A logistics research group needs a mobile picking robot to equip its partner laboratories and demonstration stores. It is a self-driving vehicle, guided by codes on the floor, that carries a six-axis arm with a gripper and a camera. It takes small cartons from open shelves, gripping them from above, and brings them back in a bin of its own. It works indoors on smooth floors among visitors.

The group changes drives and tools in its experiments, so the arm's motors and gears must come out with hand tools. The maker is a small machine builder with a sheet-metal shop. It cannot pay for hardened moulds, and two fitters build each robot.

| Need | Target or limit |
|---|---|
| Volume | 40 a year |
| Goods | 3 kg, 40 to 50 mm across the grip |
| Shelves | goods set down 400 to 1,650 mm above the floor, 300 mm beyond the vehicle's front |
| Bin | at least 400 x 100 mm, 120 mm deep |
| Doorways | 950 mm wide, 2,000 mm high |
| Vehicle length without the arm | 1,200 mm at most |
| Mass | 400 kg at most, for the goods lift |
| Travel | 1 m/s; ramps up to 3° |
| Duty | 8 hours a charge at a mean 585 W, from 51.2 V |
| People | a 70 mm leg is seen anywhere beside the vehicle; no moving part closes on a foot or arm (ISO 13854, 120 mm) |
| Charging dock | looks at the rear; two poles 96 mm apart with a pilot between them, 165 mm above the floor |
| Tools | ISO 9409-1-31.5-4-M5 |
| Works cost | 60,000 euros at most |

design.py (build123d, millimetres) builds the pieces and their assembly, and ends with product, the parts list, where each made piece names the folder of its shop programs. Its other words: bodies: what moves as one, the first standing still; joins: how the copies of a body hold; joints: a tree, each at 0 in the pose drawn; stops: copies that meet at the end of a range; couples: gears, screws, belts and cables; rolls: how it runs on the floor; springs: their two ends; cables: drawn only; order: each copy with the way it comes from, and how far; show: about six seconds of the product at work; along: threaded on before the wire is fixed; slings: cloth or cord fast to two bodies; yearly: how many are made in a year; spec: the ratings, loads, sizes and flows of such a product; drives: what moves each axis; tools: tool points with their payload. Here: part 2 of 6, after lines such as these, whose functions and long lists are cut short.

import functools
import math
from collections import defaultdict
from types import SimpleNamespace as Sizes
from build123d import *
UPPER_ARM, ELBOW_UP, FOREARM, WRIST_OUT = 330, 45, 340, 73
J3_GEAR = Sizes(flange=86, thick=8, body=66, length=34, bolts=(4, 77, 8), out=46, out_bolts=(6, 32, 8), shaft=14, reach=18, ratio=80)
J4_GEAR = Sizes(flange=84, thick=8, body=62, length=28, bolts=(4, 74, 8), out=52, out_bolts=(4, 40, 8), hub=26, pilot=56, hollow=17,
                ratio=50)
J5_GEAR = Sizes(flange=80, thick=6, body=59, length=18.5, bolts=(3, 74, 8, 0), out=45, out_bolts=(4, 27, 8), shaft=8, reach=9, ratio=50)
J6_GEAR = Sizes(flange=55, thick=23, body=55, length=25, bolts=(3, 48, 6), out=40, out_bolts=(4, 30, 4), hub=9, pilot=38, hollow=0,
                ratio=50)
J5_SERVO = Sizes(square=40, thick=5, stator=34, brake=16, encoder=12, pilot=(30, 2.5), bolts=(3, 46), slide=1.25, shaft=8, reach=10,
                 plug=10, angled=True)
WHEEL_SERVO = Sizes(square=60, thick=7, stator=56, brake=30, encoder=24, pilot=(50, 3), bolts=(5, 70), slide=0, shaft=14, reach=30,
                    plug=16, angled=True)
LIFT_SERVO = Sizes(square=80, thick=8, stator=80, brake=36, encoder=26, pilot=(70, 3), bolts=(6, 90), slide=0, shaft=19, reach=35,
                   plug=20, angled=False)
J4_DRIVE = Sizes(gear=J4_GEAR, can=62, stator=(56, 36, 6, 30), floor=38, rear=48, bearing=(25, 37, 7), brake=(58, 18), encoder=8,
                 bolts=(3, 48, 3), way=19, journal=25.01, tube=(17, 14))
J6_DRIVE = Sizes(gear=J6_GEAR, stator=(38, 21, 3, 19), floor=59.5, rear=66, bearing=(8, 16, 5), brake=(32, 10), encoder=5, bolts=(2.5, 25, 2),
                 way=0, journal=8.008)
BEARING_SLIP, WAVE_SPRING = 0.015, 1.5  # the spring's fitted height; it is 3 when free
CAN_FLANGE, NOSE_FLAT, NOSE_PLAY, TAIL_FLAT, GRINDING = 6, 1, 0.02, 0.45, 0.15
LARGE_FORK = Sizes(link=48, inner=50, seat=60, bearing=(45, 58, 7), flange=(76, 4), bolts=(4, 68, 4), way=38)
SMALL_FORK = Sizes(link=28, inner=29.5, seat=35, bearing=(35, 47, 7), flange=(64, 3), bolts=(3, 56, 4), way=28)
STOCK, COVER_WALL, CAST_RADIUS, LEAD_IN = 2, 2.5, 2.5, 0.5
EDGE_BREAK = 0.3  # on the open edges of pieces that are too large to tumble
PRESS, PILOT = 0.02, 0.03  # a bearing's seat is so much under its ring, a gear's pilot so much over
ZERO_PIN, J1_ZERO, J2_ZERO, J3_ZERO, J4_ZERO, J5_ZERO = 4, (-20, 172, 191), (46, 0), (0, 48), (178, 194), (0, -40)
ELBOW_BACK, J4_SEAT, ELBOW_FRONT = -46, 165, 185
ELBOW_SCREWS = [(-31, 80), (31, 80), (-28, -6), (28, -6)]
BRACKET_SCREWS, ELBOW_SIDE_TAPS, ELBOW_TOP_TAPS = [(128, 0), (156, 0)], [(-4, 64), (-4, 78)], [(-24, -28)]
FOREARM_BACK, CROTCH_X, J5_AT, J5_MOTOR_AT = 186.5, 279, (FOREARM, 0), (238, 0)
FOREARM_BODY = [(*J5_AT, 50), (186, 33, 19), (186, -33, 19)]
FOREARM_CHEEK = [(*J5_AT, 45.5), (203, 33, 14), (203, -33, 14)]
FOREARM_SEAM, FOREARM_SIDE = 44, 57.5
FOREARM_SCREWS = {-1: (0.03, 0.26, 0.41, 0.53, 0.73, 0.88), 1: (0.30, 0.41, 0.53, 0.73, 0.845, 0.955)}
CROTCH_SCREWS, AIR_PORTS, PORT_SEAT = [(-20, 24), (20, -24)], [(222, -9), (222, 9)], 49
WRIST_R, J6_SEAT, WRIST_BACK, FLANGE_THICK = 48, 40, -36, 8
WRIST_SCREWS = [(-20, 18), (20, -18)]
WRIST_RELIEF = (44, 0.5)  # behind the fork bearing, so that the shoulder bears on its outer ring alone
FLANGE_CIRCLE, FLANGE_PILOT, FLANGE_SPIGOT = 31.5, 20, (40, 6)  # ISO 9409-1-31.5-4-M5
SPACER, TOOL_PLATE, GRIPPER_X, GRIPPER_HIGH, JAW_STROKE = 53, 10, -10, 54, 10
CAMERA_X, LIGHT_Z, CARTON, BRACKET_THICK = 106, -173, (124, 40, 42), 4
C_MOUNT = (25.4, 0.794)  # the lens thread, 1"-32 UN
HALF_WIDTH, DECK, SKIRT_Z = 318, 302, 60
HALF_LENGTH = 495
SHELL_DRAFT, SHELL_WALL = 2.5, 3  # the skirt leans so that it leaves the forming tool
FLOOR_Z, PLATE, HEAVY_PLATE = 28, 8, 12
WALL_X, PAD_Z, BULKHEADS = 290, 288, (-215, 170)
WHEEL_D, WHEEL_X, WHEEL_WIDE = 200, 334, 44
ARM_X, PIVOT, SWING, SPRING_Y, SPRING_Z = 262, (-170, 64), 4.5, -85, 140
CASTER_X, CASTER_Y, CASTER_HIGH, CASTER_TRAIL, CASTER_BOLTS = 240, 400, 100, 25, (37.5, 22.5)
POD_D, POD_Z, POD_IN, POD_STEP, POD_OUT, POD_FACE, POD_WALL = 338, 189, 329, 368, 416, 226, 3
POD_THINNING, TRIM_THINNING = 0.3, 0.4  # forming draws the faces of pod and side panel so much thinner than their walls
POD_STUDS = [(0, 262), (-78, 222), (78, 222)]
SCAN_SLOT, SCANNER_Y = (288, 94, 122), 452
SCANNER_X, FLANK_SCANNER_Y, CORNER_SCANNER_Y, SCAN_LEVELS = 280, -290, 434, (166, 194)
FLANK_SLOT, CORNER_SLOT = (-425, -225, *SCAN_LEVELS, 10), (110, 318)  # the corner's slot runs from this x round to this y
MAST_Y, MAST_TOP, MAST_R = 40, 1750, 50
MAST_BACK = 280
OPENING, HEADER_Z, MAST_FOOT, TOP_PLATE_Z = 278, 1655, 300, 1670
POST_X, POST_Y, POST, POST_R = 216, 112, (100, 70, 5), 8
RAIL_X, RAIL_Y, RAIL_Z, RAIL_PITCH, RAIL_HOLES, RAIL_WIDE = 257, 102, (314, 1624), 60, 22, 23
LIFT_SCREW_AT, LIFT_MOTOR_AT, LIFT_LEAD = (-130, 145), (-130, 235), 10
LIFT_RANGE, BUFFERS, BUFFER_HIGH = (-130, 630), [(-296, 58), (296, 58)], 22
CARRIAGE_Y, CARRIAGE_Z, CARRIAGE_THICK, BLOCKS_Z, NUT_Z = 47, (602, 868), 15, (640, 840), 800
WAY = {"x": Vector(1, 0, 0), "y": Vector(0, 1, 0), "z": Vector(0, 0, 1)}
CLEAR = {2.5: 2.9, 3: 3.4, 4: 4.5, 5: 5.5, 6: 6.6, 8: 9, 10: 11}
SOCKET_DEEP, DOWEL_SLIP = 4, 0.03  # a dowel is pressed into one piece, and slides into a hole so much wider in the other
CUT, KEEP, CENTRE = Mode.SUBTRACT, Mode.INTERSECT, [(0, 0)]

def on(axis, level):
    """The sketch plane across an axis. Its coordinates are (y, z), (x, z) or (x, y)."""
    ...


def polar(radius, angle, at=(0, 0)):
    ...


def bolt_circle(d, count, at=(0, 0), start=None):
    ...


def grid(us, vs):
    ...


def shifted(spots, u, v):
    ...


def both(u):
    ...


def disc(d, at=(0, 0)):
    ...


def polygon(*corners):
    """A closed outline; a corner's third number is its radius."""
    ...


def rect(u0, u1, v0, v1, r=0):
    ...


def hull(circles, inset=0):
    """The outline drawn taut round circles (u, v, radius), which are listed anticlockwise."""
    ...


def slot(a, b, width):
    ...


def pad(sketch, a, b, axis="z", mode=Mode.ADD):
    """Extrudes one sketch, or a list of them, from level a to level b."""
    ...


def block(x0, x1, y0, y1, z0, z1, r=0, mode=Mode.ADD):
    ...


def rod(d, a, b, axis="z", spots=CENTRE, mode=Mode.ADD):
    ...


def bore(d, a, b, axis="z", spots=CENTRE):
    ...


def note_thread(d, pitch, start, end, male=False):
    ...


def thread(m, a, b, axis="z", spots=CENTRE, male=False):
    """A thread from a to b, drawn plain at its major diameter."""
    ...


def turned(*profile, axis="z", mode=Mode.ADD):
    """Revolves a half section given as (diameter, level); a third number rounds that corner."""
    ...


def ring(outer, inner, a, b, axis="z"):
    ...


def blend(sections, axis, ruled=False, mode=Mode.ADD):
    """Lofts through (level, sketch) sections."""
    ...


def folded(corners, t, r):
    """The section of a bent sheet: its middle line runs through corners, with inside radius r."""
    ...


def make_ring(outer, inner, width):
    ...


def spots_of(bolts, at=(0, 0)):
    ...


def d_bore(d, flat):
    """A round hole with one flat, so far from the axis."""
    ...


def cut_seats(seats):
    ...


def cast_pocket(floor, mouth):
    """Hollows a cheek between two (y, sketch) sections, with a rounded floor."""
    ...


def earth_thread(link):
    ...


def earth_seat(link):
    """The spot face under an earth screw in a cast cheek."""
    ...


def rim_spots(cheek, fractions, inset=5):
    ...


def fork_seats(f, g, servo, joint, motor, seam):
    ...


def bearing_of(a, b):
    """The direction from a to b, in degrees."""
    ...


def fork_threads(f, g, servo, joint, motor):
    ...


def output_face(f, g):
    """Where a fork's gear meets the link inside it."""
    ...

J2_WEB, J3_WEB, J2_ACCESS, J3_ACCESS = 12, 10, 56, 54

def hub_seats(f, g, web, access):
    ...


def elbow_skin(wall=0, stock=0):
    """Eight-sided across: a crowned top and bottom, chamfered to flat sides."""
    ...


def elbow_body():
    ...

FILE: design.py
@functools.cache
def elbow_core():
    f, face, back, front = LARGE_FORK, output_face(LARGE_FORK, J3_GEAR), ELBOW_BACK - STOCK, ELBOW_FRONT + STOCK
    with BuildPart() as p:
        blend(elbow_skin(5), "y", True)
        block(back, J4_SEAT - 12, *both(60), -70, 120, mode=KEEP)
        bore(J3_GEAR.body + 14, face - 12, f.link, "y")
        bore(70, -f.link, -39, "y")
        pad([rect(u - math.copysign(6.5, u), 2 * u, *((v - 6.5, 120) if v > 0 else (-60, v + 6.5)), 5) for u, v in ELBOW_SCREWS], back,
            back + 14, "x", CUT)
        block(back, back + 6, -20, 20, -22, 20)
        block(116, J4_SEAT, *both(10), 85, 120, mode=CUT)
        rod(J4_DRIVE.can - 4, J4_SEAT - 13, front, "x", [(0, ELBOW_UP)])
        rod(J4_GEAR.flange - 4, J4_SEAT + STOCK, front, "x", [(0, ELBOW_UP)])
        pad(rect(-5, 5, ELBOW_UP - 39, ELBOW_UP - 20, 3), J4_SEAT - 13, J4_SEAT + STOCK, "x")  # the motor's lead passes the pilot bore here
        rod(50, -f.link - 1.5, -38, "y")
    return p.part


ELBOW_SEATS = [*hub_seats(LARGE_FORK, J3_GEAR, J3_WEB, J3_ACCESS), (J4_GEAR.flange + 1, ELBOW_FRONT, J4_SEAT, "x", (0, ELBOW_UP)),
               (J4_DRIVE.can, J4_SEAT, J4_SEAT - 13, "x", (0, ELBOW_UP), J4_SEAT)]
BRACKET_SEAT, BRACKET_FLAT = 95, (108, 174, -19, 19, 7)


def make_elbow():
    with BuildPart() as p:
        add(elbow_body())
        add(elbow_core(), mode=CUT)
        block(ELBOW_BACK, ELBOW_FRONT, *both(LARGE_FORK.link), -70, 120, mode=KEEP)
        cut_seats(ELBOW_SEATS)
        earth_thread("elbow")
        pad(rect(*BRACKET_FLAT), BRACKET_SEAT, 110, mode=CUT)
        bore(CLEAR[6], 0, LARGE_FORK.link, "y", spots_of(J3_GEAR.out_bolts))
        thread(4, J4_SEAT, J4_SEAT - 12, "x", spots_of(J4_GEAR.bolts, (0, ELBOW_UP)))
        thread(3, ELBOW_BACK, ELBOW_BACK + 9, "x", ELBOW_SCREWS)
        thread(4, BRACKET_SEAT, 85, spots=BRACKET_SCREWS)
        thread(4, -LARGE_FORK.link, 6 - LARGE_FORK.link, "y", ELBOW_SIDE_TAPS)
        thread(4, 102, 91, spots=ELBOW_TOP_TAPS)
        bore(ZERO_PIN, -LARGE_FORK.link, 6 - LARGE_FORK.link, "y", [J3_ZERO])
        bore(ZERO_PIN, 100, 91, spots=[(J4_ZERO[0], 0)])
    return p.part


CONDUIT_AT, CONDUIT_OUT = (0, 32), -84
ELBOW_LIP, ELBOW_POCKET = -28, -62  # the cover's lower lip, and the roofs of its upper screw pockets, end in a land


def make_elbow_cover():
    with BuildPart() as room:
        blend(elbow_skin(COVER_WALL), "y", True)
        bore(10, ELBOW_BACK, -100, "x", ELBOW_SCREWS)
        bore(34, -56, -100, "x", [CONDUIT_AT])
    with BuildPart() as p:
        blend(elbow_skin(), "y", True)
        rod(30, -56, CONDUIT_OUT, "x", [CONDUIT_AT])
        add(room.part, mode=CUT)
        block(-100, ELBOW_BACK, *both(60), ELBOW_LIP, 120, mode=KEEP)
        bore(CLEAR[3], ELBOW_BACK, -100, "x", ELBOW_SCREWS)
        bore(6.2, ELBOW_BACK - 4, -100, "x", ELBOW_SCREWS)
        pad([slot((u, v), (u, 120), 6.2) for u, v in ELBOW_SCREWS[:2]], ELBOW_POCKET, -100, "x", CUT)
        bore(21, -50, -100, "x", [CONDUIT_AT])
    return p.part


J4_OUT = J4_SEAT + CAN_FLANGE + J4_GEAR.length


@functools.cache
def forearm_body():
    f, seam = SMALL_FORK, FOREARM_SEAM + STOCK
    with BuildPart() as p:
        blend([(y, hull(FOREARM_BODY, inset)) for y, inset in ((-seam, 4.8), (-f.inner - 3, 0.9), (0, 0), (f.inner + 3, 0.9), (seam, 4.8))],
              "y", True)
        block(FOREARM_BACK - STOCK, 400, *both(60), *both(60), mode=KEEP)
        pad(rect(150, 400, -60, 60) - polygon((150, -60), (CROTCH_X - 27, -60), (CROTCH_X, -33, 12), (CROTCH_X, 33, 12),
                                              (CROTCH_X - 27, 60), (150, 60)), -f.inner, f.inner, "y", CUT)
        for side in both(1):
            pocket = [FOREARM_CHEEK[0], *((u + 10, v * 0.9, r + 2) for u, v, r in FOREARM_CHEEK[1:])]
            cast_pocket((side * (f.seat + STOCK), hull(pocket, 10.5)), (side * seam, hull(pocket, 10)))
    return p.part


def forearm_window():
    return slot((J5_MOTOR_AT[0] - 10, 0), (J5_MOTOR_AT[0] + 6, 0), 38)


@functools.cache
def forearm_core():
    with BuildPart() as p:
        pad(rect(J4_OUT + 9.5, CROTCH_X - 14, -38, 38, 14), *both(SMALL_FORK.inner - 1), "y")
        rod(50, J4_OUT + 9.5, CROTCH_X, "x")
        pad(forearm_window(), -SMALL_FORK.seat - STOCK, 0, "y")
    return p.part


FOREARM_SEATS = [*fork_seats(SMALL_FORK, J5_GEAR, J5_SERVO, J5_AT, J5_MOTOR_AT, FOREARM_SEAM), earth_seat("forearm"),
                 (J4_GEAR.body + 3, FOREARM_BACK, J4_OUT - 1.5, "x", (0, 0)),
                 (J4_GEAR.out + PILOT, J4_OUT - 1.5, J4_OUT, "x", (0, 0), J4_OUT - 1.5),
                 (30, J4_OUT, J4_OUT + 11, "x", (0, 0)), *((15, PORT_SEAT + 4, PORT_SEAT, "z", at) for at in AIR_PORTS)]


def make_forearm():
    with BuildPart() as p:
        add(forearm_body())
        add(forearm_core(), mode=CUT)
        block(FOREARM_BACK, 400, *both(FOREARM_SEAM), *both(60), mode=KEEP)
        cut_seats(FOREARM_SEATS)
        earth_thread("forearm")
        fork_threads(SMALL_FORK, J5_GEAR, J5_SERVO, J5_AT, J5_MOTOR_AT)
        bore(49, J4_OUT + 8, J4_OUT + 12, "x")
        bore(CLEAR[4], J4_OUT, J4_OUT + 8, "x", spots_of(J4_GEAR.out_bolts))
        thread(3, CROTCH_X, CROTCH_X - 9, "x", CROTCH_SCREWS)
        thread(5, PORT_SEAT, 36, spots=AIR_PORTS)
        bore(ZERO_PIN, 54, 46, spots=[(J4_ZERO[1], 0)])
        bore(ZERO_PIN, -FOREARM_SEAM, -SMALL_FORK.inner, "y", shifted([J5_ZERO], *J5_AT))
        for side in both(1):
            thread(3, side * FOREARM_SEAM, side * (FOREARM_SEAM - 9), "y", rim_spots(FOREARM_CHEEK, FOREARM_SCREWS[side]))
    return p.part


def make_crotch_plate():
    """Closes the opening through which the J4 screws are driven."""
    with BuildPart() as p:
        pad(rect(*both(26), *both(29), 5), 0, 1.5)
        bore(CLEAR[3], 0, 1.5, spots=CROTCH_SCREWS)
    return p.part


def make_air_fitting():
    """A spare port for a pneumatic tool. It is blanked, and the arm's unused hose behind it is left out."""
    with BuildPart() as p:
        thread(5, -5, 0, male=True)
        pad(polygon(*bolt_circle(11, 6)), 0, 7)
        turned((0, 7), (10, 7), (10, 15), (7, 15), (7, 17), (10, 17), (10, 18), (0, 18))
    return p.part


J5_OUT, J6_FLOOR, J6_REAR = output_face(SMALL_FORK, J5_GEAR), J6_SEAT - J6_DRIVE.stator[3], J6_SEAT - J6_DRIVE.rear
GUARD = Sizes(seat=35, floor=17, thick=2, tube=13, way=10.5, lead=-14)  # lead: where the winding's wires pass its flange
WRIST_SEATS = [(J5_GEAR.body + 3, SMALL_FORK.link, J5_OUT + 1.5, "y", (0, 0)),
               (J5_GEAR.out + PILOT, J5_OUT + 1.5, J5_OUT, "y", (0, 0), J5_OUT + 1.5),
               (SMALL_FORK.bearing[1] - PRESS, -SMALL_FORK.link, SMALL_FORK.bearing[2] - SMALL_FORK.link, "y", (0, 0), -SMALL_FORK.link),
               (WRIST_RELIEF[0], -SMALL_FORK.link, SMALL_FORK.bearing[2] + WRIST_RELIEF[1] - SMALL_FORK.link, "y", (0, 0)),
               (36, -SMALL_FORK.link, J5_OUT - 5, "y", (0, 0)), (J6_DRIVE.stator[0], J6_SEAT, J6_FLOOR, "x", (0, 0), J6_SEAT),
               (GUARD.seat, J6_FLOOR, GUARD.floor, "x", (0, 0)), (28, GUARD.floor, 8, "x", (0, 0)), (42, WRIST_BACK, J6_REAR, "x", (0, 0)),
               (J6_DRIVE.bearing[1] + BEARING_SLIP, J6_REAR, -15, "x", (0, 0), J6_REAR)]
WRIST_WAY = (-14.5, 10.5)


def wrist_outline():
    return disc(2 * WRIST_R) & rect(WRIST_BACK, J6_SEAT, -60, 60)


def make_wrist():
    f = SMALL_FORK
    with BuildPart() as p:
        pad(wrist_outline(), -f.link, f.link, "y")
        cut_seats(WRIST_SEATS)
        earth_thread("wrist")
        bore(CLEAR[J5_GEAR.out_bolts[0]], 0, f.link, "y", spots_of(J5_GEAR.out_bolts))
        bore(5, J6_REAR, -8, "x", [WRIST_WAY])
        bore(ZERO_PIN, -f.link, 6 - f.link, "y", [J5_ZERO])
        thread(3, J6_SEAT, J6_SEAT - 9, "x", J6_SPOTS)
        thread(2.5, J6_REAR, J6_REAR + 8, "x", J6_BRAKE_SPOTS)
        thread(3, WRIST_BACK, WRIST_BACK + 9, "x", WRIST_SCREWS)
    return p.part


J6_SPOTS, J6_BRAKE_SPOTS = spots_of(J6_GEAR.bolts), spots_of(J6_DRIVE.bolts)


def make_shaft_guard():
    """Stands still round the J6 shaft where it crosses the wrist's cable bore, and covers the rotor's face. The bundle is tied to its
    saddle, so that J5 twists only the length in the trunnion."""
    g, nose = GUARD, J6_DRIVE.bearing[1] - 0.4
    tip, face, rim = J6_SEAT - J6_DRIVE.floor + 0.8, g.floor + g.thick, g.seat - 0.4
    with BuildPart() as p:
        turned((g.way, tip), (nose - 0.6, tip), (nose, tip + 0.3), (nose, tip + 3), (g.tube, tip + 4.5), (g.tube, g.floor),
               (rim - 0.6, g.floor), (rim, g.floor + 0.3), (rim, face), (23.4, face), (23.4, J6_FLOOR - 0.3), (21, J6_FLOOR - 0.3),
               (21, face), (g.way, face), axis="x")
        block(7, g.floor + 1, g.lead + 3, -5.5, -3.5, 3.5, 1)
        block(10, 13.5, -8.8, -7, -4, 4, mode=CUT)  # for a tie 2.5 wide
        pad(slot((g.lead, 0), (-rim, 0), 4.6), g.floor, face, "x", CUT)
    return p.part


def make_wrist_cap():
    half = SMALL_FORK.link
    with BuildPart() as room:
        rod(2 * WRIST_R - 3.6, 2 - half, half - 2, "y")
        bore(9.5, WRIST_BACK, -50, "x", WRIST_SCREWS)
    with BuildPart() as p:
        pad(disc(2 * WRIST_R) & rect(-60, WRIST_BACK, -60, 60), -half, half, "y")
        add(room.part, mode=CUT)
        bore(CLEAR[3], WRIST_BACK, -50, "x", WRIST_SCREWS)
        bore(6.2, WRIST_BACK - 3, -50, "x", WRIST_SCREWS)
    return p.part


# ---------------------------------------------------------------- gripper, camera and conduit

PLATE_Z = -SPACER - TOOL_PLATE
GRIPPER_Z = PLATE_Z - GRIPPER_HIGH
GRIPPER_SCREWS, YOKE_SCREWS, CAMERA_BRACKET_SCREWS = grid(both(9), both(37)), [(-12, 48), (20, 48)], [(56, -12), (56, 12)]
GRIPPER_DOWELS, CAMERA_DOWELS, GRIPPER_SUNK = grid([0], both(27)), [(32, 0), (56, 0)], 12
TOOL_BOLTS, TOOL_DOWEL = bolt_circle(FLANGE_CIRCLE, 4, start=0), bolt_circle(FLANGE_CIRCLE, 4)[:1]
FLANGE_SCREWS = spots_of(J6_GEAR.out_bolts)[1:]
JAW_Y, FINGER_TIP, FINGER_THICK, FINGER_SCREWS = CARTON[1] / 2 + 2, -81, 8, [(0, -8), (0, -18)]
CAMERA_SCREWS, LIGHT_SCREWS = [(-10, -104), (10, -104)], [(CAMERA_X, -36), (CAMERA_X, 36)]
YOKE_Y, TOOL_PLATE_SIZE = (44, 52), (-56, 65, -42, 56, 6)
SENSOR_X, SENSOR_Z, SENSOR_OUT = -32, (-115, -93), 40  # two stand-offs hold it over the middle of the goods
SENSOR_SCREWS, SENSOR_Y = grid([SENSOR_X], (-98, -109)), YOKE_Y[0] - SENSOR_OUT - 5


def make_tool_spacer():
    """A pilot and a dowel at each end locate it on the flange, and the plate on it."""
    pilot = FLANGE_PILOT - PILOT
    with BuildPart() as p:
        turned((0, 4), (pilot - 1, 4), (pilot, 3.5), (pilot, 0), (42, 0), (43, -0.5), (43, 0.5 - SPACER), (42, -SPACER), (pilot, -SPACER),
               (pilot, -SPACER - 2.5), (pilot - 1, -SPACER - 3), (0, -SPACER - 3))
        bore(14, 4, -SPACER - 3)
        bore(5.8, 0, -SPACER, spots=TOOL_BOLTS)
        bore(5, 0, -5, spots=TOOL_DOWEL)
        bore(5, -SPACER, 5 - SPACER, spots=TOOL_DOWEL)
    return p.part


PLATE_SEATS = [(FLANGE_PILOT, -SPACER, -SPACER - 3.5, "z", (0, 0), -SPACER)]


def make_tool_plate():
    with BuildPart() as p:
        pad(rect(*TOOL_PLATE_SIZE), PLATE_Z, -SPACER)
        cut_seats(PLATE_SEATS)
        bore(CLEAR[5], PLATE_Z, -SPACER, spots=TOOL_BOLTS)
        bore(9.5, PLATE_Z, PLATE_Z + 5.5, spots=TOOL_BOLTS)
        bore(5 + DOWEL_SLIP, PLATE_Z, -SPACER, spots=TOOL_DOWEL)
        bore(4, PLATE_Z, -SPACER, spots=shifted(GRIPPER_DOWELS, GRIPPER_X, 0) + CAMERA_DOWELS)
        bore(CLEAR[3], PLATE_Z, -SPACER, spots=YOKE_SCREWS)
        thread(4, PLATE_Z, -SPACER, spots=shifted(GRIPPER_SCREWS, GRIPPER_X, 0) + CAMERA_BRACKET_SCREWS)
    return p.part


def make_gripper():
    """z = 0 is its underside, where the jaws slide in a T slot."""
    with BuildPart() as p:
        block(-15, 15, -42, 42, 0, GRIPPER_HIGH, 3)
        block(-10.05, 10.05, *both(JAW_Y + JAW_STROKE), 3, 10.1, mode=CUT)
        block(-7.05, 7.05, *both(JAW_Y + JAW_STROKE), 0, 3, mode=CUT)
        turned((0, 10), (5.1, 10), (5.1, 14), (22, 14), (22, 42), (0, 42), mode=CUT)
        bore(CLEAR[4], 0, GRIPPER_HIGH, spots=GRIPPER_SCREWS)
        bore(7.5, 0, GRIPPER_SUNK, spots=GRIPPER_SCREWS)
        bore(4 + DOWEL_SLIP, GRIPPER_HIGH, GRIPPER_HIGH - 6, spots=GRIPPER_DOWELS)
    return p.part


def make_gripper_rotor():
    """The gripper's geared motor ends in the pinion that runs between the jaws' racks."""
    with BuildPart() as p:
        turned((0, 4), (7.8, 4), (7.8, 9.9), (5, 9.9), (5, 14.05), (21, 14.05), (21, 41.95), (0, 41.95))
    return p.part


def make_jaw():
    with BuildPart() as p:
        block(4, 10, 1 - JAW_STROKE, JAW_Y, 3.05, 10.05)
        block(-10, 10, JAW_Y - 9, JAW_Y, 3.05, 10.05)
        block(-7, 7, JAW_Y - 9, JAW_Y, -2, 3.05)
        pad(polygon((-15, -2), (-15, -14, 6), (-9, -23), (9, -23), (15, -14, 6), (15, -2)), JAW_Y - 9, JAW_Y, "y")
        thread(4, JAW_Y, JAW_Y - 9, "y", FINGER_SCREWS)
    return p.part


def make_finger():
    side = [(10, -3, 2), (10, -21, 3), (5, -28, 6), (5, -45, 30), (10, -70, 20), (10, FINGER_TIP, 2)]
    with BuildPart() as p:
        pad(polygon(*side, *((-u, v, r) for u, v, r in side[::-1])), JAW_Y, JAW_Y + FINGER_THICK, "y")
        bore(CLEAR[4], JAW_Y, JAW_Y + FINGER_THICK, "y", FINGER_SCREWS)
    return p.part


def make_finger_pad():
    with BuildPart() as p:
        pad(rect(-9, 9, FINGER_TIP + 1, FINGER_TIP + 13, 2), JAW_Y - 2, JAW_Y, "y")
    return p.part


def make_carton():
    """Drawn a little wider than the gap between the pads, which it squeezes."""
    with BuildPart() as p:
        pad(rect(*both(CARTON[1] / 2 + 0.2), FINGER_TIP + 15 - CARTON[2], FINGER_TIP + 15, 3), *both(CARTON[0] / 2), "x")
    return p.part


def make_sensor_yoke():
    """Two slanted legs behind the gripper: the left one carries the goods sensor, the right one guards the camera's side."""
    with BuildPart() as p:
        pad(polygon((-22, PLATE_Z), (-44, -114, 4), (-32, -120, 4), (-6, -78, 6), (12, -78, 6), (46, -136, 4), (60, -124, 4),
                    (34, PLATE_Z)), *YOKE_Y, "y")
        thread(3, PLATE_Z, PLATE_Z - 10, spots=YOKE_SCREWS)
        thread(3, *YOKE_Y, "y", SENSOR_SCREWS)
    return p.part


def make_goods_sensor():
    """Its lens looks straight down, past the jaws, onto what they hold."""
    with BuildPart() as p:
        pad(rect(SENSOR_X - 5, SENSOR_X + 5, *SENSOR_Z, 1), SENSOR_Y - 5, SENSOR_Y + 5, "y")
        rod(6, SENSOR_Z[0], SENSOR_Z[0] - 1, spots=[(SENSOR_X, SENSOR_Y)])
        bore(CLEAR[3], SENSOR_Y - 5, SENSOR_Y + 5, "y", SENSOR_SCREWS)
    return p.part


def make_camera_bracket():
    t, h = BRACKET_THICK, BRACKET_THICK / 2
    web = CAMERA_X - 14.5 - h
    with BuildPart() as p:
        pad(folded([(25, PLATE_Z - h), (web, PLATE_Z - h), (web, LIGHT_Z + h), (CAMERA_X + 42, LIGHT_Z + h)], t, t), -43, 43, "y")
        pad(polygon((-20, -50), (-20, -138, 8), (-43, -158), (-43, -180), (43, -180), (43, -158), (20, -138, 8), (20, -50)), 0, 200, "x",
            KEEP)
        bore(CLEAR[4], PLATE_Z, PLATE_Z - t, spots=CAMERA_BRACKET_SCREWS)
        bore(4 + DOWEL_SLIP, PLATE_Z, PLATE_Z - t, spots=CAMERA_DOWELS)
        bore(CLEAR[3], web - h, web + h, "x", CAMERA_SCREWS)
        bore(CLEAR[3], LIGHT_Z, LIGHT_Z + t, spots=LIGHT_SCREWS)
        bore(20, LIGHT_Z, LIGHT_Z + t, spots=[(CAMERA_X, 0)])
    return p.part


def make_camera():
    with BuildPart() as p:
        block(CAMERA_X - 14.5, CAMERA_X + 14.5, -14.5, 14.5, -125, -83, 2)
        rod(22, -83, -68, spots=[(CAMERA_X, 0)])
        thread(3, CAMERA_X - 14.5, CAMERA_X - 8, "x", CAMERA_SCREWS)
        bore(C_MOUNT[0], -125, -119, spots=[(CAMERA_X, 0)])
        note_thread(*C_MOUNT, (CAMERA_X, 0, -125), (CAMERA_X, 0, -119))
    return p.part


def make_lens():
    with BuildPart() as p:
        turned((0, -121), (C_MOUNT[0], -121), (C_MOUNT[0], -125), (28.6, -125), (28.6, -141), (27, -141), (27, -145), (28.6, -145),
               (28.6, -164),
               (24, -164), (24, -162), (0, -162))
        note_thread(*C_MOUNT, (0, 0, -125), (0, 0, -121), True)
    return p.part


def make_ring_light():
    with BuildPart() as p:
        turned((40, 0), (92, 0), (92, -15, 1), (84, -15), (40, -7))
        thread(3, 0, -8, spots=shifted(LIGHT_SCREWS, -CAMERA_X, 0))
    return p.part


BRACKET_TOP, CLAMP_X, CLAMP_SCREWS, CONDUIT_D = 152, 92, [(92, -19), (92, 19)], 20


def make_conduit_bracket():
    t, low, high = BRACKET_THICK, BRACKET_SEAT + BRACKET_THICK / 2, BRACKET_TOP - BRACKET_THICK / 2
    with BuildPart() as p:
        pad(folded([(168, low), (114, low), (114, high), (80, high)], t, t), -25, 25, "y")
        pad(polygon((-16, 80), (-16, 122), (-25, 142), (-25, 160), (25, 160), (25, 142), (16, 122), (16, 80)), 0, 200, "x", KEEP)
        bore(CLEAR[4], BRACKET_SEAT, BRACKET_SEAT + t, spots=BRACKET_SCREWS)
        thread(3, BRACKET_TOP, BRACKET_TOP - t, spots=CLAMP_SCREWS)
    return p.part


def make_conduit_gland():
    """Grips the tool's cable in the elbow cover's boss, and takes the conduit's end. z = 0 lies on the boss."""
    with BuildPart() as p:
        turned((7.2, -12), (20, -12), (20.8, -11.5), (20.8, 0), (28, 0), (28, 14, 2), (CONDUIT_D + 0.5, 14), (CONDUIT_D + 0.5, 2), (7.2, 2))
    return p.part


def make_conduit_clamp():
    with BuildPart() as p:
        pad([disc(CONDUIT_D + 8, (0, BRACKET_TOP + 20)), rect(-11, 11, BRACKET_TOP, BRACKET_TOP + 16),
             rect(-24, 24, BRACKET_TOP, BRACKET_TOP + 4)], CLAMP_X - 9, CLAMP_X + 9, "x")
        bore(CONDUIT_D + 1, 0, 200, "x", [(0, BRACKET_TOP + 20)])
        bore(CLEAR[3], BRACKET_TOP, BRACKET_TOP + 4, spots=CLAMP_SCREWS)
    return p.part


# ---------------------------------------------------------------- chassis
# Plates that stand upright are drawn in their place's own coordinates, with the thickness along their axis from 0.

FLOOR_TOP, AXLE_Z = FLOOR_Z + PLATE, WHEEL_D / 2
CASTERS = grid(both(CASTER_X), both(CASTER_Y))
CASTER_SPOTS = grid(*map(both, CASTER_BOLTS))
SOCKET = 2
SHELF_TOP, SHELF_HALF, SHELF_EAR, CASTER_ARCH, SCANNER_NOTCH = CASTER_HIGH + PLATE, 40, (246, 86), (352, 70), (378, 212)
BATTERY, BATTERY_FRONT, BATTERY_Z, RUNNER_X = (480, 400, 133), -446, 134, 150  # it slides out to the front, over the scanner
BATTERY_SCREWS = grid(both(RUNNER_X), [(SHELF_TOP + BATTERY_Z) / 2])
CONTROLLER, CONTROLLER_Y = (370, 124, 164), 246  # low enough to be lifted and drawn out over the rear caster shelf
CONTROLLER_FEET = grid(both(CONTROLLER[0] / 2 + 11), both(CONTROLLER[1] / 2 - 20))
FLOOR_WINDOWS = [(-220, -80, -100, 100), (80, 220, -100, 100), (-165, 165, CONTROLLER_Y - 45, CONTROLLER_Y + 45), (-145, 145, -385, -240),
                 (-145, 145, 335, 455)]
DECK_BEAMS, DECK_BEAM_HALF, DECK_BEAM_SCREW, DECK_BAR_DEEP = (-128, 30), 302, 234, 30
DECK_BARS, CHASSIS_EARTH, FLANK_WAY = (-384, 420), (240, 290), (266, 150)
SCANNER_SPOTS, READER_SPOTS, CONTACT_SPOTS = grid(both(43), [0]), grid(both(22), both(44)), grid(both(64), [-8])
READER_UP = 65  # the floor camera reads 120 x 80 from 100 away
CONTACT_HEAD, SHELL_SCREWS_Y = (-75, 75, 145, 185), (-420, -170, 320, 390)
PAD_Y, PAD_X, MAST_BOLTS = (DECK_BEAMS[0] - 12, 226), 218, [(272, 70), (238, 206), (272, 206)]
SPRING_X = ARM_X + HEAVY_PLATE / 2
SPRING_CAP_SPOTS, SPRING_WAY, SPRING_CAP = grid([0], both(27)), 41, 5
GEARBOX_SPOTS, GEARBOX_NOSE, HUB_BOLTS = bolt_circle(76, 4, start=0), 56, (6, 40, 6)


def floor_plate_blank():
    with BuildPart() as p:
        block(*both(HALF_WIDTH + 8), *both(HALF_LENGTH), 0, PLATE, 55)
        bore(134, 0, PLATE, spots=CASTERS)
        block(-50, 50, -33, 33, 0, PLATE, 6, CUT)
        pad([rect(*window, 20) for window in FLOOR_WINDOWS], 0, PLATE, mode=CUT)
        thread(6, PLATE, 0, spots=[CHASSIS_EARTH, *shifted(CONTROLLER_FEET, 0, CONTROLLER_Y)])
        thread(5, PLATE, 0, spots=READER_SPOTS + shifted(SCANNER_SPOTS, 0, -SCANNER_Y))
    return p.part


def make_floor_plate():
    with BuildPart() as p:
        add(floor_plate_blank())
        chamfer(p.faces().filter_by(Axis.Z).edges(), EDGE_BREAK)
    return p.part


def axle_slot(wide=62):
    """Its two ends stop the nose of the wheel's gearbox."""
    axle = 0, AXLE_Z
    low, high = (Vector(polar(math.dist(PIVOT, axle), bearing_of(PIVOT, axle) + swing, PIVOT)) for swing in both(SWING))
    back = (high - low).normalized() * ((wide - GEARBOX_NOSE) / 2 - 0.1)
    return slot(tuple(low + back)[:2], tuple(high - back)[:2], wide)


def make_side_wall():
    """The flank's scanner stands in the first window, and the corner's in the notch at the rear."""
    top, low, end, y = DECK - SHELL_WALL, PAD_Z - HEAVY_PLATE, 438, FLANK_SCANNER_Y
    (arch, arch_top), (notch, notch_top) = CASTER_ARCH, SCANNER_NOTCH
    with BuildPart() as p:
        pad(polygon((-end, arch_top), (-arch, arch_top, 10), (-arch, FLOOR_TOP), (arch, FLOOR_TOP), (arch, arch_top, 10), (end, arch_top),
                    (end, SHELF_TOP - 1), (notch, SHELF_TOP - 1, 5), (notch, notch_top, 5), (end, notch_top),
                    (end, top, 6), (MAST_BACK + 6, top), (MAST_BACK + 6, low, 4), (PAD_Y[0] - 8, low, 4), (PAD_Y[0] - 8, top),
                    (-end, top, 6)), 0, PLATE, "x")
        pad([rect(y - 80, y + 65, CASTER_HIGH, 250, 10), rect(-190, -105, 115, 240, 30), rect(215, 340, 135, 250, 30), axle_slot()], 0,
            PLATE, "x", CUT)
        bore(20, 0, PLATE, "x", [PIVOT])
        thread(8, PLATE, 0, "x", POD_STUDS)
        thread(4, top, top - 12, spots=[(PLATE / 2, y) for y in SHELL_SCREWS_Y])
    return p.part


def make_front_bulkhead():
    """A portal round the battery, whose top bar carries the deck."""
    half, (x, z) = BATTERY[0] / 2 + 4, FLANK_WAY
    with BuildPart() as p:
        pad(rect(*both(WALL_X), FLOOR_TOP, DECK - SHELL_WALL), 0, PLATE, "y")
        pad([rect(-half, half, BATTERY_Z - 2, BATTERY_Z + BATTERY[2] + 4, 3), rect(-130, 130, 52, 112, 15)]
            + [rect(u - 50, u + 50, 52, 112, 15) for u in both(220)], 0, PLATE, "y", CUT)
        bore(20, 0, PLATE, "y", grid(both(x), [z]))
    return p.part


def make_battery_runner():
    with BuildPart() as p:
        pad(rect(BATTERY_FRONT, BULKHEADS[0], SHELF_TOP, BATTERY_Z), *both(HEAVY_PLATE / 2), "x")
        thread(6, BATTERY_FRONT, BATTERY_FRONT + 14, "y", [(0, BATTERY_SCREWS[0][1])])
    return p.part


def make_scanner_shelf():
    with BuildPart() as p:
        block(-55, 55, -32, 32, 0, PLATE, 4)
        thread(5, PLATE, 0, spots=SCANNER_SPOTS)
    return p.part


def make_bulkhead():
    with BuildPart() as p:
        pad(rect(*both(WALL_X), FLOOR_TOP, PAD_Z - HEAVY_PLATE), 0, PLATE, "y")
        pad([rect(-262, -20, 80, 236, 30), rect(20, 262, 80, 236, 30)], 0, PLATE, "y", CUT)
    return p.part

def make_deck_bar():
    """Spans the side walls under the deck, so that it bears a foot."""
    with BuildPart() as p:
        pad(rect(*both(WALL_X), DECK - SHELL_WALL - DECK_BAR_DEEP, DECK - SHELL_WALL), 0, PLATE, "y")
    return p.part


DECK_BEAM_SEAT = PAD_Z + 7


def make_deck_beam():
    """Carries the deck between bulkhead and mast. It is screwed onto the mast pads once the wheel drives are in."""
    top, screw = DECK - SHELL_WALL, DECK_BEAM_SCREW
    side = [(PAD_X - 14, top - DECK_BAR_DEEP, 6), (PAD_X - 6, PAD_Z, 6), (DECK_BEAM_HALF, PAD_Z, 0), (DECK_BEAM_HALF, top, 4),
            (screw + 11, top, 0), (screw + 7, DECK_BEAM_SEAT, 3), (screw - 7, DECK_BEAM_SEAT, 3), (screw - 11, top, 0)]
    with BuildPart() as p:
        pad(polygon(*side, *((-u, v, r) for u, v, r in side[::-1])), *both(HEAVY_PLATE / 2), "y")
        bore(CLEAR[5], PAD_Z, top, spots=grid(both(screw), [0]))
    return p.part


def make_caster_shelf():
    """Drawn for the rear, where it carries the charging contacts and, on its ears, the corner scanners. In front its notch takes a
    scanner."""
    inner, tip = SHELF_EAR
    side = [(WALL_X, -SHELF_HALF, 0), (WALL_X, tip, 8), (inner, tip, 16), (inner, SHELF_HALF, 10)]
    with BuildPart() as p:
        pad(polygon(*side, *((-u, v, r) for u, v, r in side[::-1])), 0, PLATE)
        block(-40, 40, 16, 2 * SHELF_HALF, 0, PLATE, 10, CUT)
        thread(8, 0, PLATE, spots=shifted(CASTER_SPOTS, CASTER_X, 0) + shifted(CASTER_SPOTS, -CASTER_X, 0))
        thread(6, 0, PLATE, spots=CONTACT_SPOTS)
        thread(5, PLATE, 0, spots=grid(both(SCANNER_X), [CORNER_SCANNER_Y - CASTER_Y + u for u, _ in SCANNER_SPOTS]))
    return p.part


def make_mast_pad():
    """Carries the mast at its rear and the wheel spring at its front. The left one is the same plate turned over."""
    with BuildPart() as p:
        block(PAD_X, HALF_WIDTH - 8, *PAD_Y, 0, HEAVY_PLATE, 6)
        bore(SPRING_WAY, 0, HEAVY_PLATE, spots=[(SPRING_X, SPRING_Y)])
        thread(5, 0, HEAVY_PLATE, spots=shifted(SPRING_CAP_SPOTS, SPRING_X, SPRING_Y) + grid([DECK_BEAM_SCREW], DECK_BEAMS))
        thread(10, 0, HEAVY_PLATE, spots=MAST_BOLTS)
    return p.part


def make_swing_arm():
    """x = 0 is the face that takes the gearbox; the origin lies on the axle."""
    seat, eye = SPRING_Z - AXLE_Z, (PIVOT[0], PIVOT[1] - AXLE_Z)
    with BuildPart() as p:
        pad(hull([(*eye, 26), (0, 0, 48)]), 0, HEAVY_PLATE, "x")
        pad(polygon((SPRING_Y - 40, 0), (0, 0), (0, seat), (SPRING_Y + 11, seat), (SPRING_Y + 9, seat + 22, 4), (SPRING_Y - 9, seat + 22, 4),
                    (SPRING_Y - 11, seat), (SPRING_Y - 24, seat, 3)), 0, HEAVY_PLATE, "x")
        bore(GEARBOX_NOSE + 1, 0, HEAVY_PLATE, "x")
        bore(36.2, 0, HEAVY_PLATE, "x", [eye])
        thread(6, 0, HEAVY_PLATE, "x", GEARBOX_SPOTS)
    return p.part


PIVOT_BOSS, PIVOT_END, PIVOT_D = (ARM_X - 40, WALL_X - 3), WALL_X + PLATE - 0.3, 19.96


def make_pivot_boss():
    a, b = PIVOT_BOSS
    with BuildPart() as p:
        turned((25, 0), (35, 0), (36, 0.5), (36, b - a - 0.5), (35, b - a), (25, b - a), (24, b - a - 0.5), (24, 0.5))
    return p.part


def make_pivot_bush():
    with BuildPart() as p:
        turned((20, 2.8), (32, 2.8), (32, 0), (24.04, 0), (24.04, -22), (20, -22))
    return p.part


def make_pivot_shaft():
    with BuildPart() as p:
        turned((0, -PIVOT_END), (19, -PIVOT_END), (PIVOT_D, 0.5 - PIVOT_END), (PIVOT_D, PIVOT_END - 0.5), (19, PIVOT_END), (0, PIVOT_END))
        for side in both(1):
            thread(6, side * PIVOT_END, side * (PIVOT_END - 16))
    return p.part


def make_shaft_collar():
    with BuildPart() as p:
        ring(32, 20, 0, 14)
        thread(6, 16, 8, "y", [(0, 7)])
    return p.part


def make_set_screw(m, length):
    with BuildPart() as p:
        turned((0, -length), (0.8 * m, -length), (m, 0.1 * m - length), (m, 0), (0, 0))
        pad(polygon(*bolt_circle(0.58 * m, 6)), -2.5, 0, mode=CUT)
    return p.part


SPRING = Sizes(wire=6, outer=38, coils=10, free=138, fitted=110)


def make_wheel_spring():
    return make_ring(SPRING.outer, SPRING.outer - 2 * SPRING.wire, SPRING.fitted)


def make_spring_cap():
    """z = 0 lies on the mast pad; screwing it down loads the spring."""
    seat = SPRING_Z + SPRING.fitted - PAD_Z
    with BuildPart() as p:
        turned((0, SPRING_CAP), (67, SPRING_CAP), (68, SPRING_CAP - 0.5), (68, 0), (SPRING_WAY - 0.5, 0), (SPRING_WAY - 0.5, seat), (24, seat),
               (24, seat - 10), (22, seat - 12), (0, seat - 12))
        bore(CLEAR[5], 0, SPRING_CAP, spots=SPRING_CAP_SPOTS)
    return p.part


GEARBOX_LONG = 74


def make_wheel_gearbox():
    """z = 0 lies on the swing arm, and the wheel is above. The nose holds the two wheel bearings."""
    with BuildPart() as p:
        rod(90, -10, 0)
        rod(64, -GEARBOX_LONG, -10)
        pad(rect(-31, 31, -31, 31, 4), -GEARBOX_LONG, 12 - GEARBOX_LONG)
        rod(GEARBOX_NOSE, 0, WHEEL_X - ARM_X - 8)
        bore(40.1, -34, WHEEL_X - ARM_X)
        bore(50.1, -34, -14)
        bore(30.1, -GEARBOX_LONG, -34)
        bore(CLEAR[6], -10, 0, spots=GEARBOX_SPOTS)
        bore(WHEEL_SERVO.pilot[0] + PILOT, -GEARBOX_LONG, 3.5 - GEARBOX_LONG)
        thread(WHEEL_SERVO.bolts[0], -GEARBOX_LONG, 12 - GEARBOX_LONG, spots=bolt_circle(WHEEL_SERVO.bolts[1], 4))
    return p.part


def make_wheel_gearbox_output():
    face = WHEEL_X - ARM_X + 12
    with BuildPart() as p:
        turned((0, -33.95), (50, -33.95), (50, -14.05), (40, -14.05), (40, face - 19), (54, face - 19), (54, face), (0, face))
        thread(6, face, face - 16, spots=spots_of(HUB_BOLTS))
    return p.part


def make_wheel_gearbox_input():
    with BuildPart() as p:
        rod(30, 4 - GEARBOX_LONG, -34.5)
        pad(d_bore(14.02, 0.42 * 14 + 0.01), WHEEL_SERVO.reach - GEARBOX_LONG - 15, WHEEL_SERVO.reach - GEARBOX_LONG + 1, mode=CUT)
        bore(14.02, -GEARBOX_LONG, WHEEL_SERVO.reach - GEARBOX_LONG - 15)
    return p.part


def make_wheel_hub():
    with BuildPart() as p:
        turned((54.05, 0), (70, 0), (76, 8), (150, 8), (156, 0), (170, 0), (170, WHEEL_WIDE), (156, WHEEL_WIDE), (150, 22), (20, 22),
               (20, 12), (54.05, 12))
        bore(CLEAR[6], 12, 22, spots=spots_of(HUB_BOLTS))
    return p.part


def make_wheel_tyre():
    with BuildPart() as p:
        turned((170, 0), (WHEEL_D, 0, 6), (WHEEL_D, WHEEL_WIDE, 6), (170, WHEEL_WIDE))
    return p.part


CASTER_AXLE, CASTER_PLATE = 37.5 - CASTER_HIGH, 5


def make_caster_plate():
    """z = 0 is its top."""
    with BuildPart() as p:
        block(-47.5, 47.5, -32.5, 32.5, -CASTER_PLATE, 0, 8)
        turned((0, -CASTER_PLATE), (20, -CASTER_PLATE), (20, -13), (30, -13), (30, -17), (0, -17))
        bore(CLEAR[8], -CASTER_PLATE, 0, spots=CASTER_SPOTS)
    return p.part


def make_caster_fork():
    with BuildPart() as p:
        ring(56, 20.1, -12.95, -CASTER_PLATE - 0.05)
        ring(56, 31, -17, -12.95)
        for side in both(1):
            pad(polygon((-20, -17), (CASTER_TRAIL - 10, CASTER_AXLE - 12, 9), (CASTER_TRAIL + 14, CASTER_AXLE - 8, 9), (20, -17)),
                side * 16, side * 19.5, "x")
        rod(10, -21, 21, "x", [(CASTER_TRAIL, CASTER_AXLE)])
    return p.part


def make_caster_wheel():
    with BuildPart() as p:
        turned((10.1, -15.95), (24, -15.95), (26, -10), (56, -10), (58, -14), (75, -14, 4), (75, 14, 4), (58, 14), (56, 10), (26, 10),
               (24, 15.95), (10.1, 15.95), axis="x")
    return p.part


def make_arm_controller():
    wide, deep, high = CONTROLLER
    with BuildPart() as p:
        block(*both(wide / 2), *both(deep / 2), 0, high, 6)
        block(*both(wide / 2 + 20), *both(deep / 2 - 8), 0, 4, 4)
        bore(CLEAR[6], 0, 4, spots=CONTROLLER_FEET)
        block(-60, 60, -20, 20, high, high + 6, 3)  # the field of its sockets
        for side in both(1):  # grips
            pad(rect(-40, 40, high - 55, high - 25, 10), side * wide / 2, side * (wide / 2 - 15), "x", CUT)
    return p.part


def make_battery():
    """A drawer with two ears and two bow handles in front, and its sockets behind."""
    (wide, deep, high), front = BATTERY, BATTERY_FRONT
    with BuildPart() as p:
        block(*both(wide / 2), front, front + deep, BATTERY_Z, BATTERY_Z + high, 6)
        pad([rect(u - 15, u + 15, SHELF_TOP + 3, BATTERY_Z + 30, 4) for u in both(RUNNER_X)], front - 4, front, "y")
        bore(CLEAR[6], front - 4, front, "y", BATTERY_SCREWS)
        for side in both(1):
            bow = folded([(side * 60, front), (side * 60, front - 30), (side * 180, front - 30), (side * 180, front)], 6, 6)
            pad(bow, BATTERY_Z + 58, BATTERY_Z + 76)
            pad(rect(side * 120, side * (wide / 2 - 14), BATTERY_Z + 50, BATTERY_Z + 105, 4), front + deep, front + deep - SOCKET, "y", CUT)
    return p.part


def make_scanner():
    with BuildPart() as p:
        block(-34, 34, -32, 32, 0, 56, 8)
        block(-50, 50, -12, 12, 0, 4, 4)
        turned((0, 56), (60, 56), (54, 88), (58, 88), (58, 94, 3), (0, 94))
        bore(CLEAR[5], 0, 4, spots=SCANNER_SPOTS)
    return p.part


def make_floor_reader():
    with BuildPart() as p:
        block(-30, 30, -52, 52, 0, 4, 5)
        block(-30, 30, -30, 30, 4, 70, 5)
        turned((0, 3), (0, 0), (46, 0), (24, 3), mode=CUT)
        bore(CLEAR[5], 0, 4, spots=READER_SPOTS)
    return p.part


def make_charging_contacts():
    """Stands on the rear caster shelf. Two poles and a pilot look backward, high over the bumper, and meet the dock's sprung pads.
    They lie flush with the shell, behind the whole of the bumper's stroke."""
    left, right, low, high = CONTACT_HEAD
    low, high, face = low - SHELF_TOP, high - SHELF_TOP, HALF_LENGTH - 4 - CASTER_Y
    with BuildPart() as p:
        block(-76, 76, -28, 12, 0, 4, 4)
        block(-50, 50, -28, 12, 4, high)
        pad(rect(left, right, low, high, 4), 12, face - 4, "y")
        pad([rect(u - half, u + half, low + 4, high - 4, 3) for u, half in ((-48, 22), (0, 8), (48, 22))], face - 4, face, "y")
        bore(CLEAR[6], 0, 4, spots=CONTACT_SPOTS)
    return p.part


# ---------------------------------------------------------------- shells, bumpers and pods


def shell_body(wall=0):
    """The whole skirt and deck as one solid, from which each shell is cut."""
    lean = (DECK - SKIRT_Z) * math.tan(math.radians(SHELL_DRAFT))
    with BuildPart() as p:
        foot = rect(*both(HALF_WIDTH + lean - wall), *both(HALF_LENGTH - wall), 48 - wall)
        extrude(on("z", SKIRT_Z) * foot, amount=DECK - SKIRT_Z - wall, dir=WAY["z"], taper=SHELL_DRAFT)
        fillet(p.faces().sort_by(Axis.Z)[-1].edges(), 16 - wall)
    return p.part


SHELL_SPANS = {-1: (-HALF_LENGTH, MAST_Y - 0.5), 1: (MAST_BACK + 0.5, HALF_LENGTH)}
AXLE_NOTCH = (92, 274)  # clears axle and pod studs, so that the front shell slides off; behind the pods


def scan_slot():
    wide, low, high = SCAN_SLOT
    return polygon((-wide / 2 - 8, low, 8), (wide / 2 + 8, low, 8), (wide / 2 - 16, high, 12), (16 - wide / 2, high, 12))


def axle_notch():
    return rect(-AXLE_NOTCH[0], MAST_Y + 12, SKIRT_Z - 12, AXLE_NOTCH[1], 10)


def contact_window():
    left, right, low, high = CONTACT_HEAD
    return rect(left - 4, right + 4, low - 4, high + 4, 8)


CORNER_MITRE = (304, 470)  # the cuts from the side and from the rear go so deep, and overlap on the shell's corner


def corner_slot(start, end):
    """One leg of the slot that runs round a rear corner."""
    return rect(*sorted((start, end)), *SCAN_LEVELS, 10)


def make_shell(end):
    with BuildPart() as p:
        add(shell_body())
        add(shell_body(SHELL_WALL), mode=CUT)
        block(-400, 400, *SHELL_SPANS[end], 0, 400, mode=KEEP)
        bore(CLEAR[5], DECK - 5, DECK, spots=grid(both(WALL_X + PLATE / 2), SHELL_SCREWS_Y))
        if end < 0:
            pad(scan_slot(), -470, -500, "y", CUT)
            pad([axle_notch(), rect(*FLANK_SLOT)], -400, 400, "x", CUT)
        else:
            pad(contact_window(), 470, 500, "y", CUT)
            for side in both(1):
                pad(corner_slot(CORNER_SLOT[1], HALF_LENGTH + 8), side * CORNER_MITRE[0], side * 400, "x", CUT)
                pad(corner_slot(side * CORNER_SLOT[0], side * (HALF_WIDTH + 18)), CORNER_MITRE[1], 500, "y", CUT)
    return p.part


def make_bumper():
    """A pressure-sensitive rubber edge, bonded round the floor plate; drawn for the front."""
    def outline(out):
        return rect(*both(HALF_WIDTH + 8 + out), -HALF_LENGTH - out, 100, 55 + out)
    with BuildPart() as p:
        pad(outline(20), 20, SKIRT_Z)
        fillet(p.faces().sort_by(Axis.Z)[-1].edges(), 9)
        fillet(p.faces().sort_by(Axis.Z)[0].edges(), 14)
        pad(outline(-6.5), 0, SKIRT_Z, mode=CUT)
        pad(outline(0), FLOOR_Z, FLOOR_TOP, mode=CUT)
        block(-400, 400, -600, -150, 0, 100, mode=KEEP)
    return p.part


def pod_body(wall=0):
    """z = 0 is the pod's rim, and the wheel lies toward -y."""
    step, high = POD_STEP - POD_IN, POD_OUT - POD_IN
    with BuildPart() as p:
        turned((0, 0), (POD_D - 2 * wall, 0), (POD_D - 5 - 2 * wall, step - 0.4 * wall, 14 - wall),
               (POD_FACE - 0.83 * wall, high - wall, 14 - wall), (0, high - wall))
    return p.part


POD_WHEEL, POD_SPOTS = (0, AXLE_Z - POD_Z), shifted(POD_STUDS, 0, -POD_Z)
POD_SLEEVE = (11, 8.2, POD_WALL - POD_THINNING)  # takes the screw's preload off the plastic
POD_NOTCH = (WHEEL_D + 32, WHEEL_X + WHEEL_WIDE + 5 - POD_IN)


def make_pod():
    with BuildPart() as p:
        add(pod_body())
        add(pod_body(POD_WALL), mode=CUT)
        bore(POD_D, POD_OUT - POD_IN - POD_THINNING, POD_OUT - POD_IN)
        bore(POD_NOTCH[0], 0, POD_NOTCH[1], spots=[POD_WHEEL])
        bore(POD_SLEEVE[0] + 0.5, 60, 110, spots=POD_SPOTS)
    return p.part


def make_pod_back():
    with BuildPart() as p:
        pad(disc(POD_D - 2 * POD_WALL - 0.4) - disc(POD_NOTCH[0], POD_WHEEL), 0, 3)
        bore(17, 0, 3, spots=POD_SPOTS)
    return p.part


POD_STUD = POD_OUT - POD_WALL - WALL_X - PLATE


# ---------------------------------------------------------------- mast and lift

FASCIA_THICK, FRAME_THICK, DOOR_TOP = 2, 4, 1738
MAST_IN = (MAST_Y + FASCIA_THICK + 1.5, MAST_BACK - FRAME_THICK - 1.5)
MAST_HALF = POST_X + POST[0]
HOOD_GAP = HALF_WIDTH - MAST_HALF  # the hood goes over the mast with this much room a side, which shims fill at its screws
POST_MID = (POST_X + POST[0] / 2, POST_Y + POST[1] / 2)
RAIL_SCREWS_Z = [RAIL_Z[1] - 24 - k * RAIL_PITCH for k in range(RAIL_HOLES)]
PANEL_Z, PANEL_SCREWS_Z, PANEL_Y = (330, 1450), (370, 890, 1410), POST_Y + POST[1]
BACK_PANEL_SCREWS = grid([POST_X + 14], (370, 790, 1210, 1630))
SUPPORT = Sizes(square=68, spigot=57, spots=bolt_circle(70, 4), fixed=(22, 52), floating=(11, 20))  # FK20 and FF20: (flange, length)
LOCK_NUT_COLLAR = (28, 2)
NUT_SPOTS = [polar(25.5, a) for a in (45, 90, 135, 225, 270, 315)]
MAST_ROOF = TOP_PLATE_Z + HEAVY_PLATE
SCREW_END, SCREW_BRAKE, SCREW_BRAKE_SPOTS = 17, (84, 17), bolt_circle(76, 3, start=90)
MOTOR_PLATE, MOTOR_PLATE_SPOTS, MOTOR_PLATE_SLIDE = 6, grid(both(55), both(22)), 3
BUFFER_POST = CARRIAGE_Z[0] + LIFT_RANGE[0] - BUFFER_HIGH - MAST_FOOT  # the upper posts are as long
PANEL_THICK = 4
PANEL_BACK = PANEL_Y + PANEL_THICK
# The limit switches see the carriage plate from 2.5 away, 20 before it meets the buffers
LIMIT_Z, LIMIT_X = (CARRIAGE_Z[0] + LIFT_RANGE[0] + 20, CARRIAGE_Z[1] + LIFT_RANGE[1] - 20), -POST_X
LIMIT_Y, LIMIT_SCREWS_Y = (CARRIAGE_Y + CARRIAGE_THICK + 2.5, 141), (123, 135)
LIMIT_WAY = (LIMIT_X + 14, 412)
DOOR_HALF, DOOR_THICK, DOOR_SWING, HINGES_Z, HINGE_HOLES, LATCH_AT = OPENING + 10, 1.5, 120, (520, 1530), {1: 18, -1: 34}, (-250, 1020)
DOOR_FACE, HINGE_X = MAST_BACK + DOOR_THICK, DOOR_HALF + 1
HINGE_Y = DOOR_FACE + 6
MAST_EARTH, HOOD_EARTH, DOOR_EARTH = (160, 266), (150, 200), (255, 600)


def make_mast_foot():
    with BuildPart() as p:
        block(*both(MAST_HALF), *MAST_IN, 0, HEAVY_PLATE, 4)
        pad([rect(-214, 214, 190, 256, 10), rect(-75, 195, 110, 172, 10)], 0, HEAVY_PLATE, mode=CUT)
        bore(CLEAR[10], 0, HEAVY_PLATE, spots=[(side * u, v) for u, v in MAST_BOLTS for side in both(1)])
        bore(26, 0, HEAVY_PLATE, spots=[LIFT_SCREW_AT])
        thread(6, HEAVY_PLATE, 0, spots=[MAST_EARTH, *BUFFERS, *shifted(SUPPORT.spots, *LIFT_SCREW_AT)])
    return p.part


def make_mast_top():
    with BuildPart() as p:
        block(*both(MAST_HALF), *MAST_IN, 0, HEAVY_PLATE, 4)
        pad(rect(-40, 200, 100, 240, 20), 0, HEAVY_PLATE, mode=CUT)
        bore(50, 0, HEAVY_PLATE, spots=[LIFT_SCREW_AT])  # room for a socket on the lock nut
        pad(slot(LIFT_SCREW_AT, (LIFT_SCREW_AT[0], 0), 22), 0, HEAVY_PLATE, mode=CUT)
        (x, y), half = LIFT_MOTOR_AT, LIFT_SERVO.square / 2 + 1
        block(x - half, x + half, y - half - MOTOR_PLATE_SLIDE, MAST_BACK + 20, 0, HEAVY_PLATE, 10, CUT)
        thread(6, 0, HEAVY_PLATE, spots=[*BUFFERS, *shifted(SUPPORT.spots, *LIFT_SCREW_AT), *shifted(MOTOR_PLATE_SPOTS, x, y)])
        thread(4, 0, HEAVY_PLATE, spots=shifted(SCREW_BRAKE_SPOTS, *LIFT_SCREW_AT))
    return p.part


def make_motor_plate():
    """Carries the lift's motor. It is drawn back in its slots with a spring balance to tension the belt, and then screwed down."""
    with BuildPart() as p:
        block(-66, 66, -41, 41, 0, MOTOR_PLATE, 5)
        bore(LIFT_SERVO.pilot[0] + 0.3, 0, MOTOR_PLATE)
        pad([slot((u, v - MOTOR_PLATE_SLIDE), (u, v + MOTOR_PLATE_SLIDE), CLEAR[6]) for u, v in MOTOR_PLATE_SPOTS], 0, MOTOR_PLATE, mode=CUT)
        thread(LIFT_SERVO.bolts[0], 0, MOTOR_PLATE, spots=bolt_circle(LIFT_SERVO.bolts[1], 4))
    return p.part
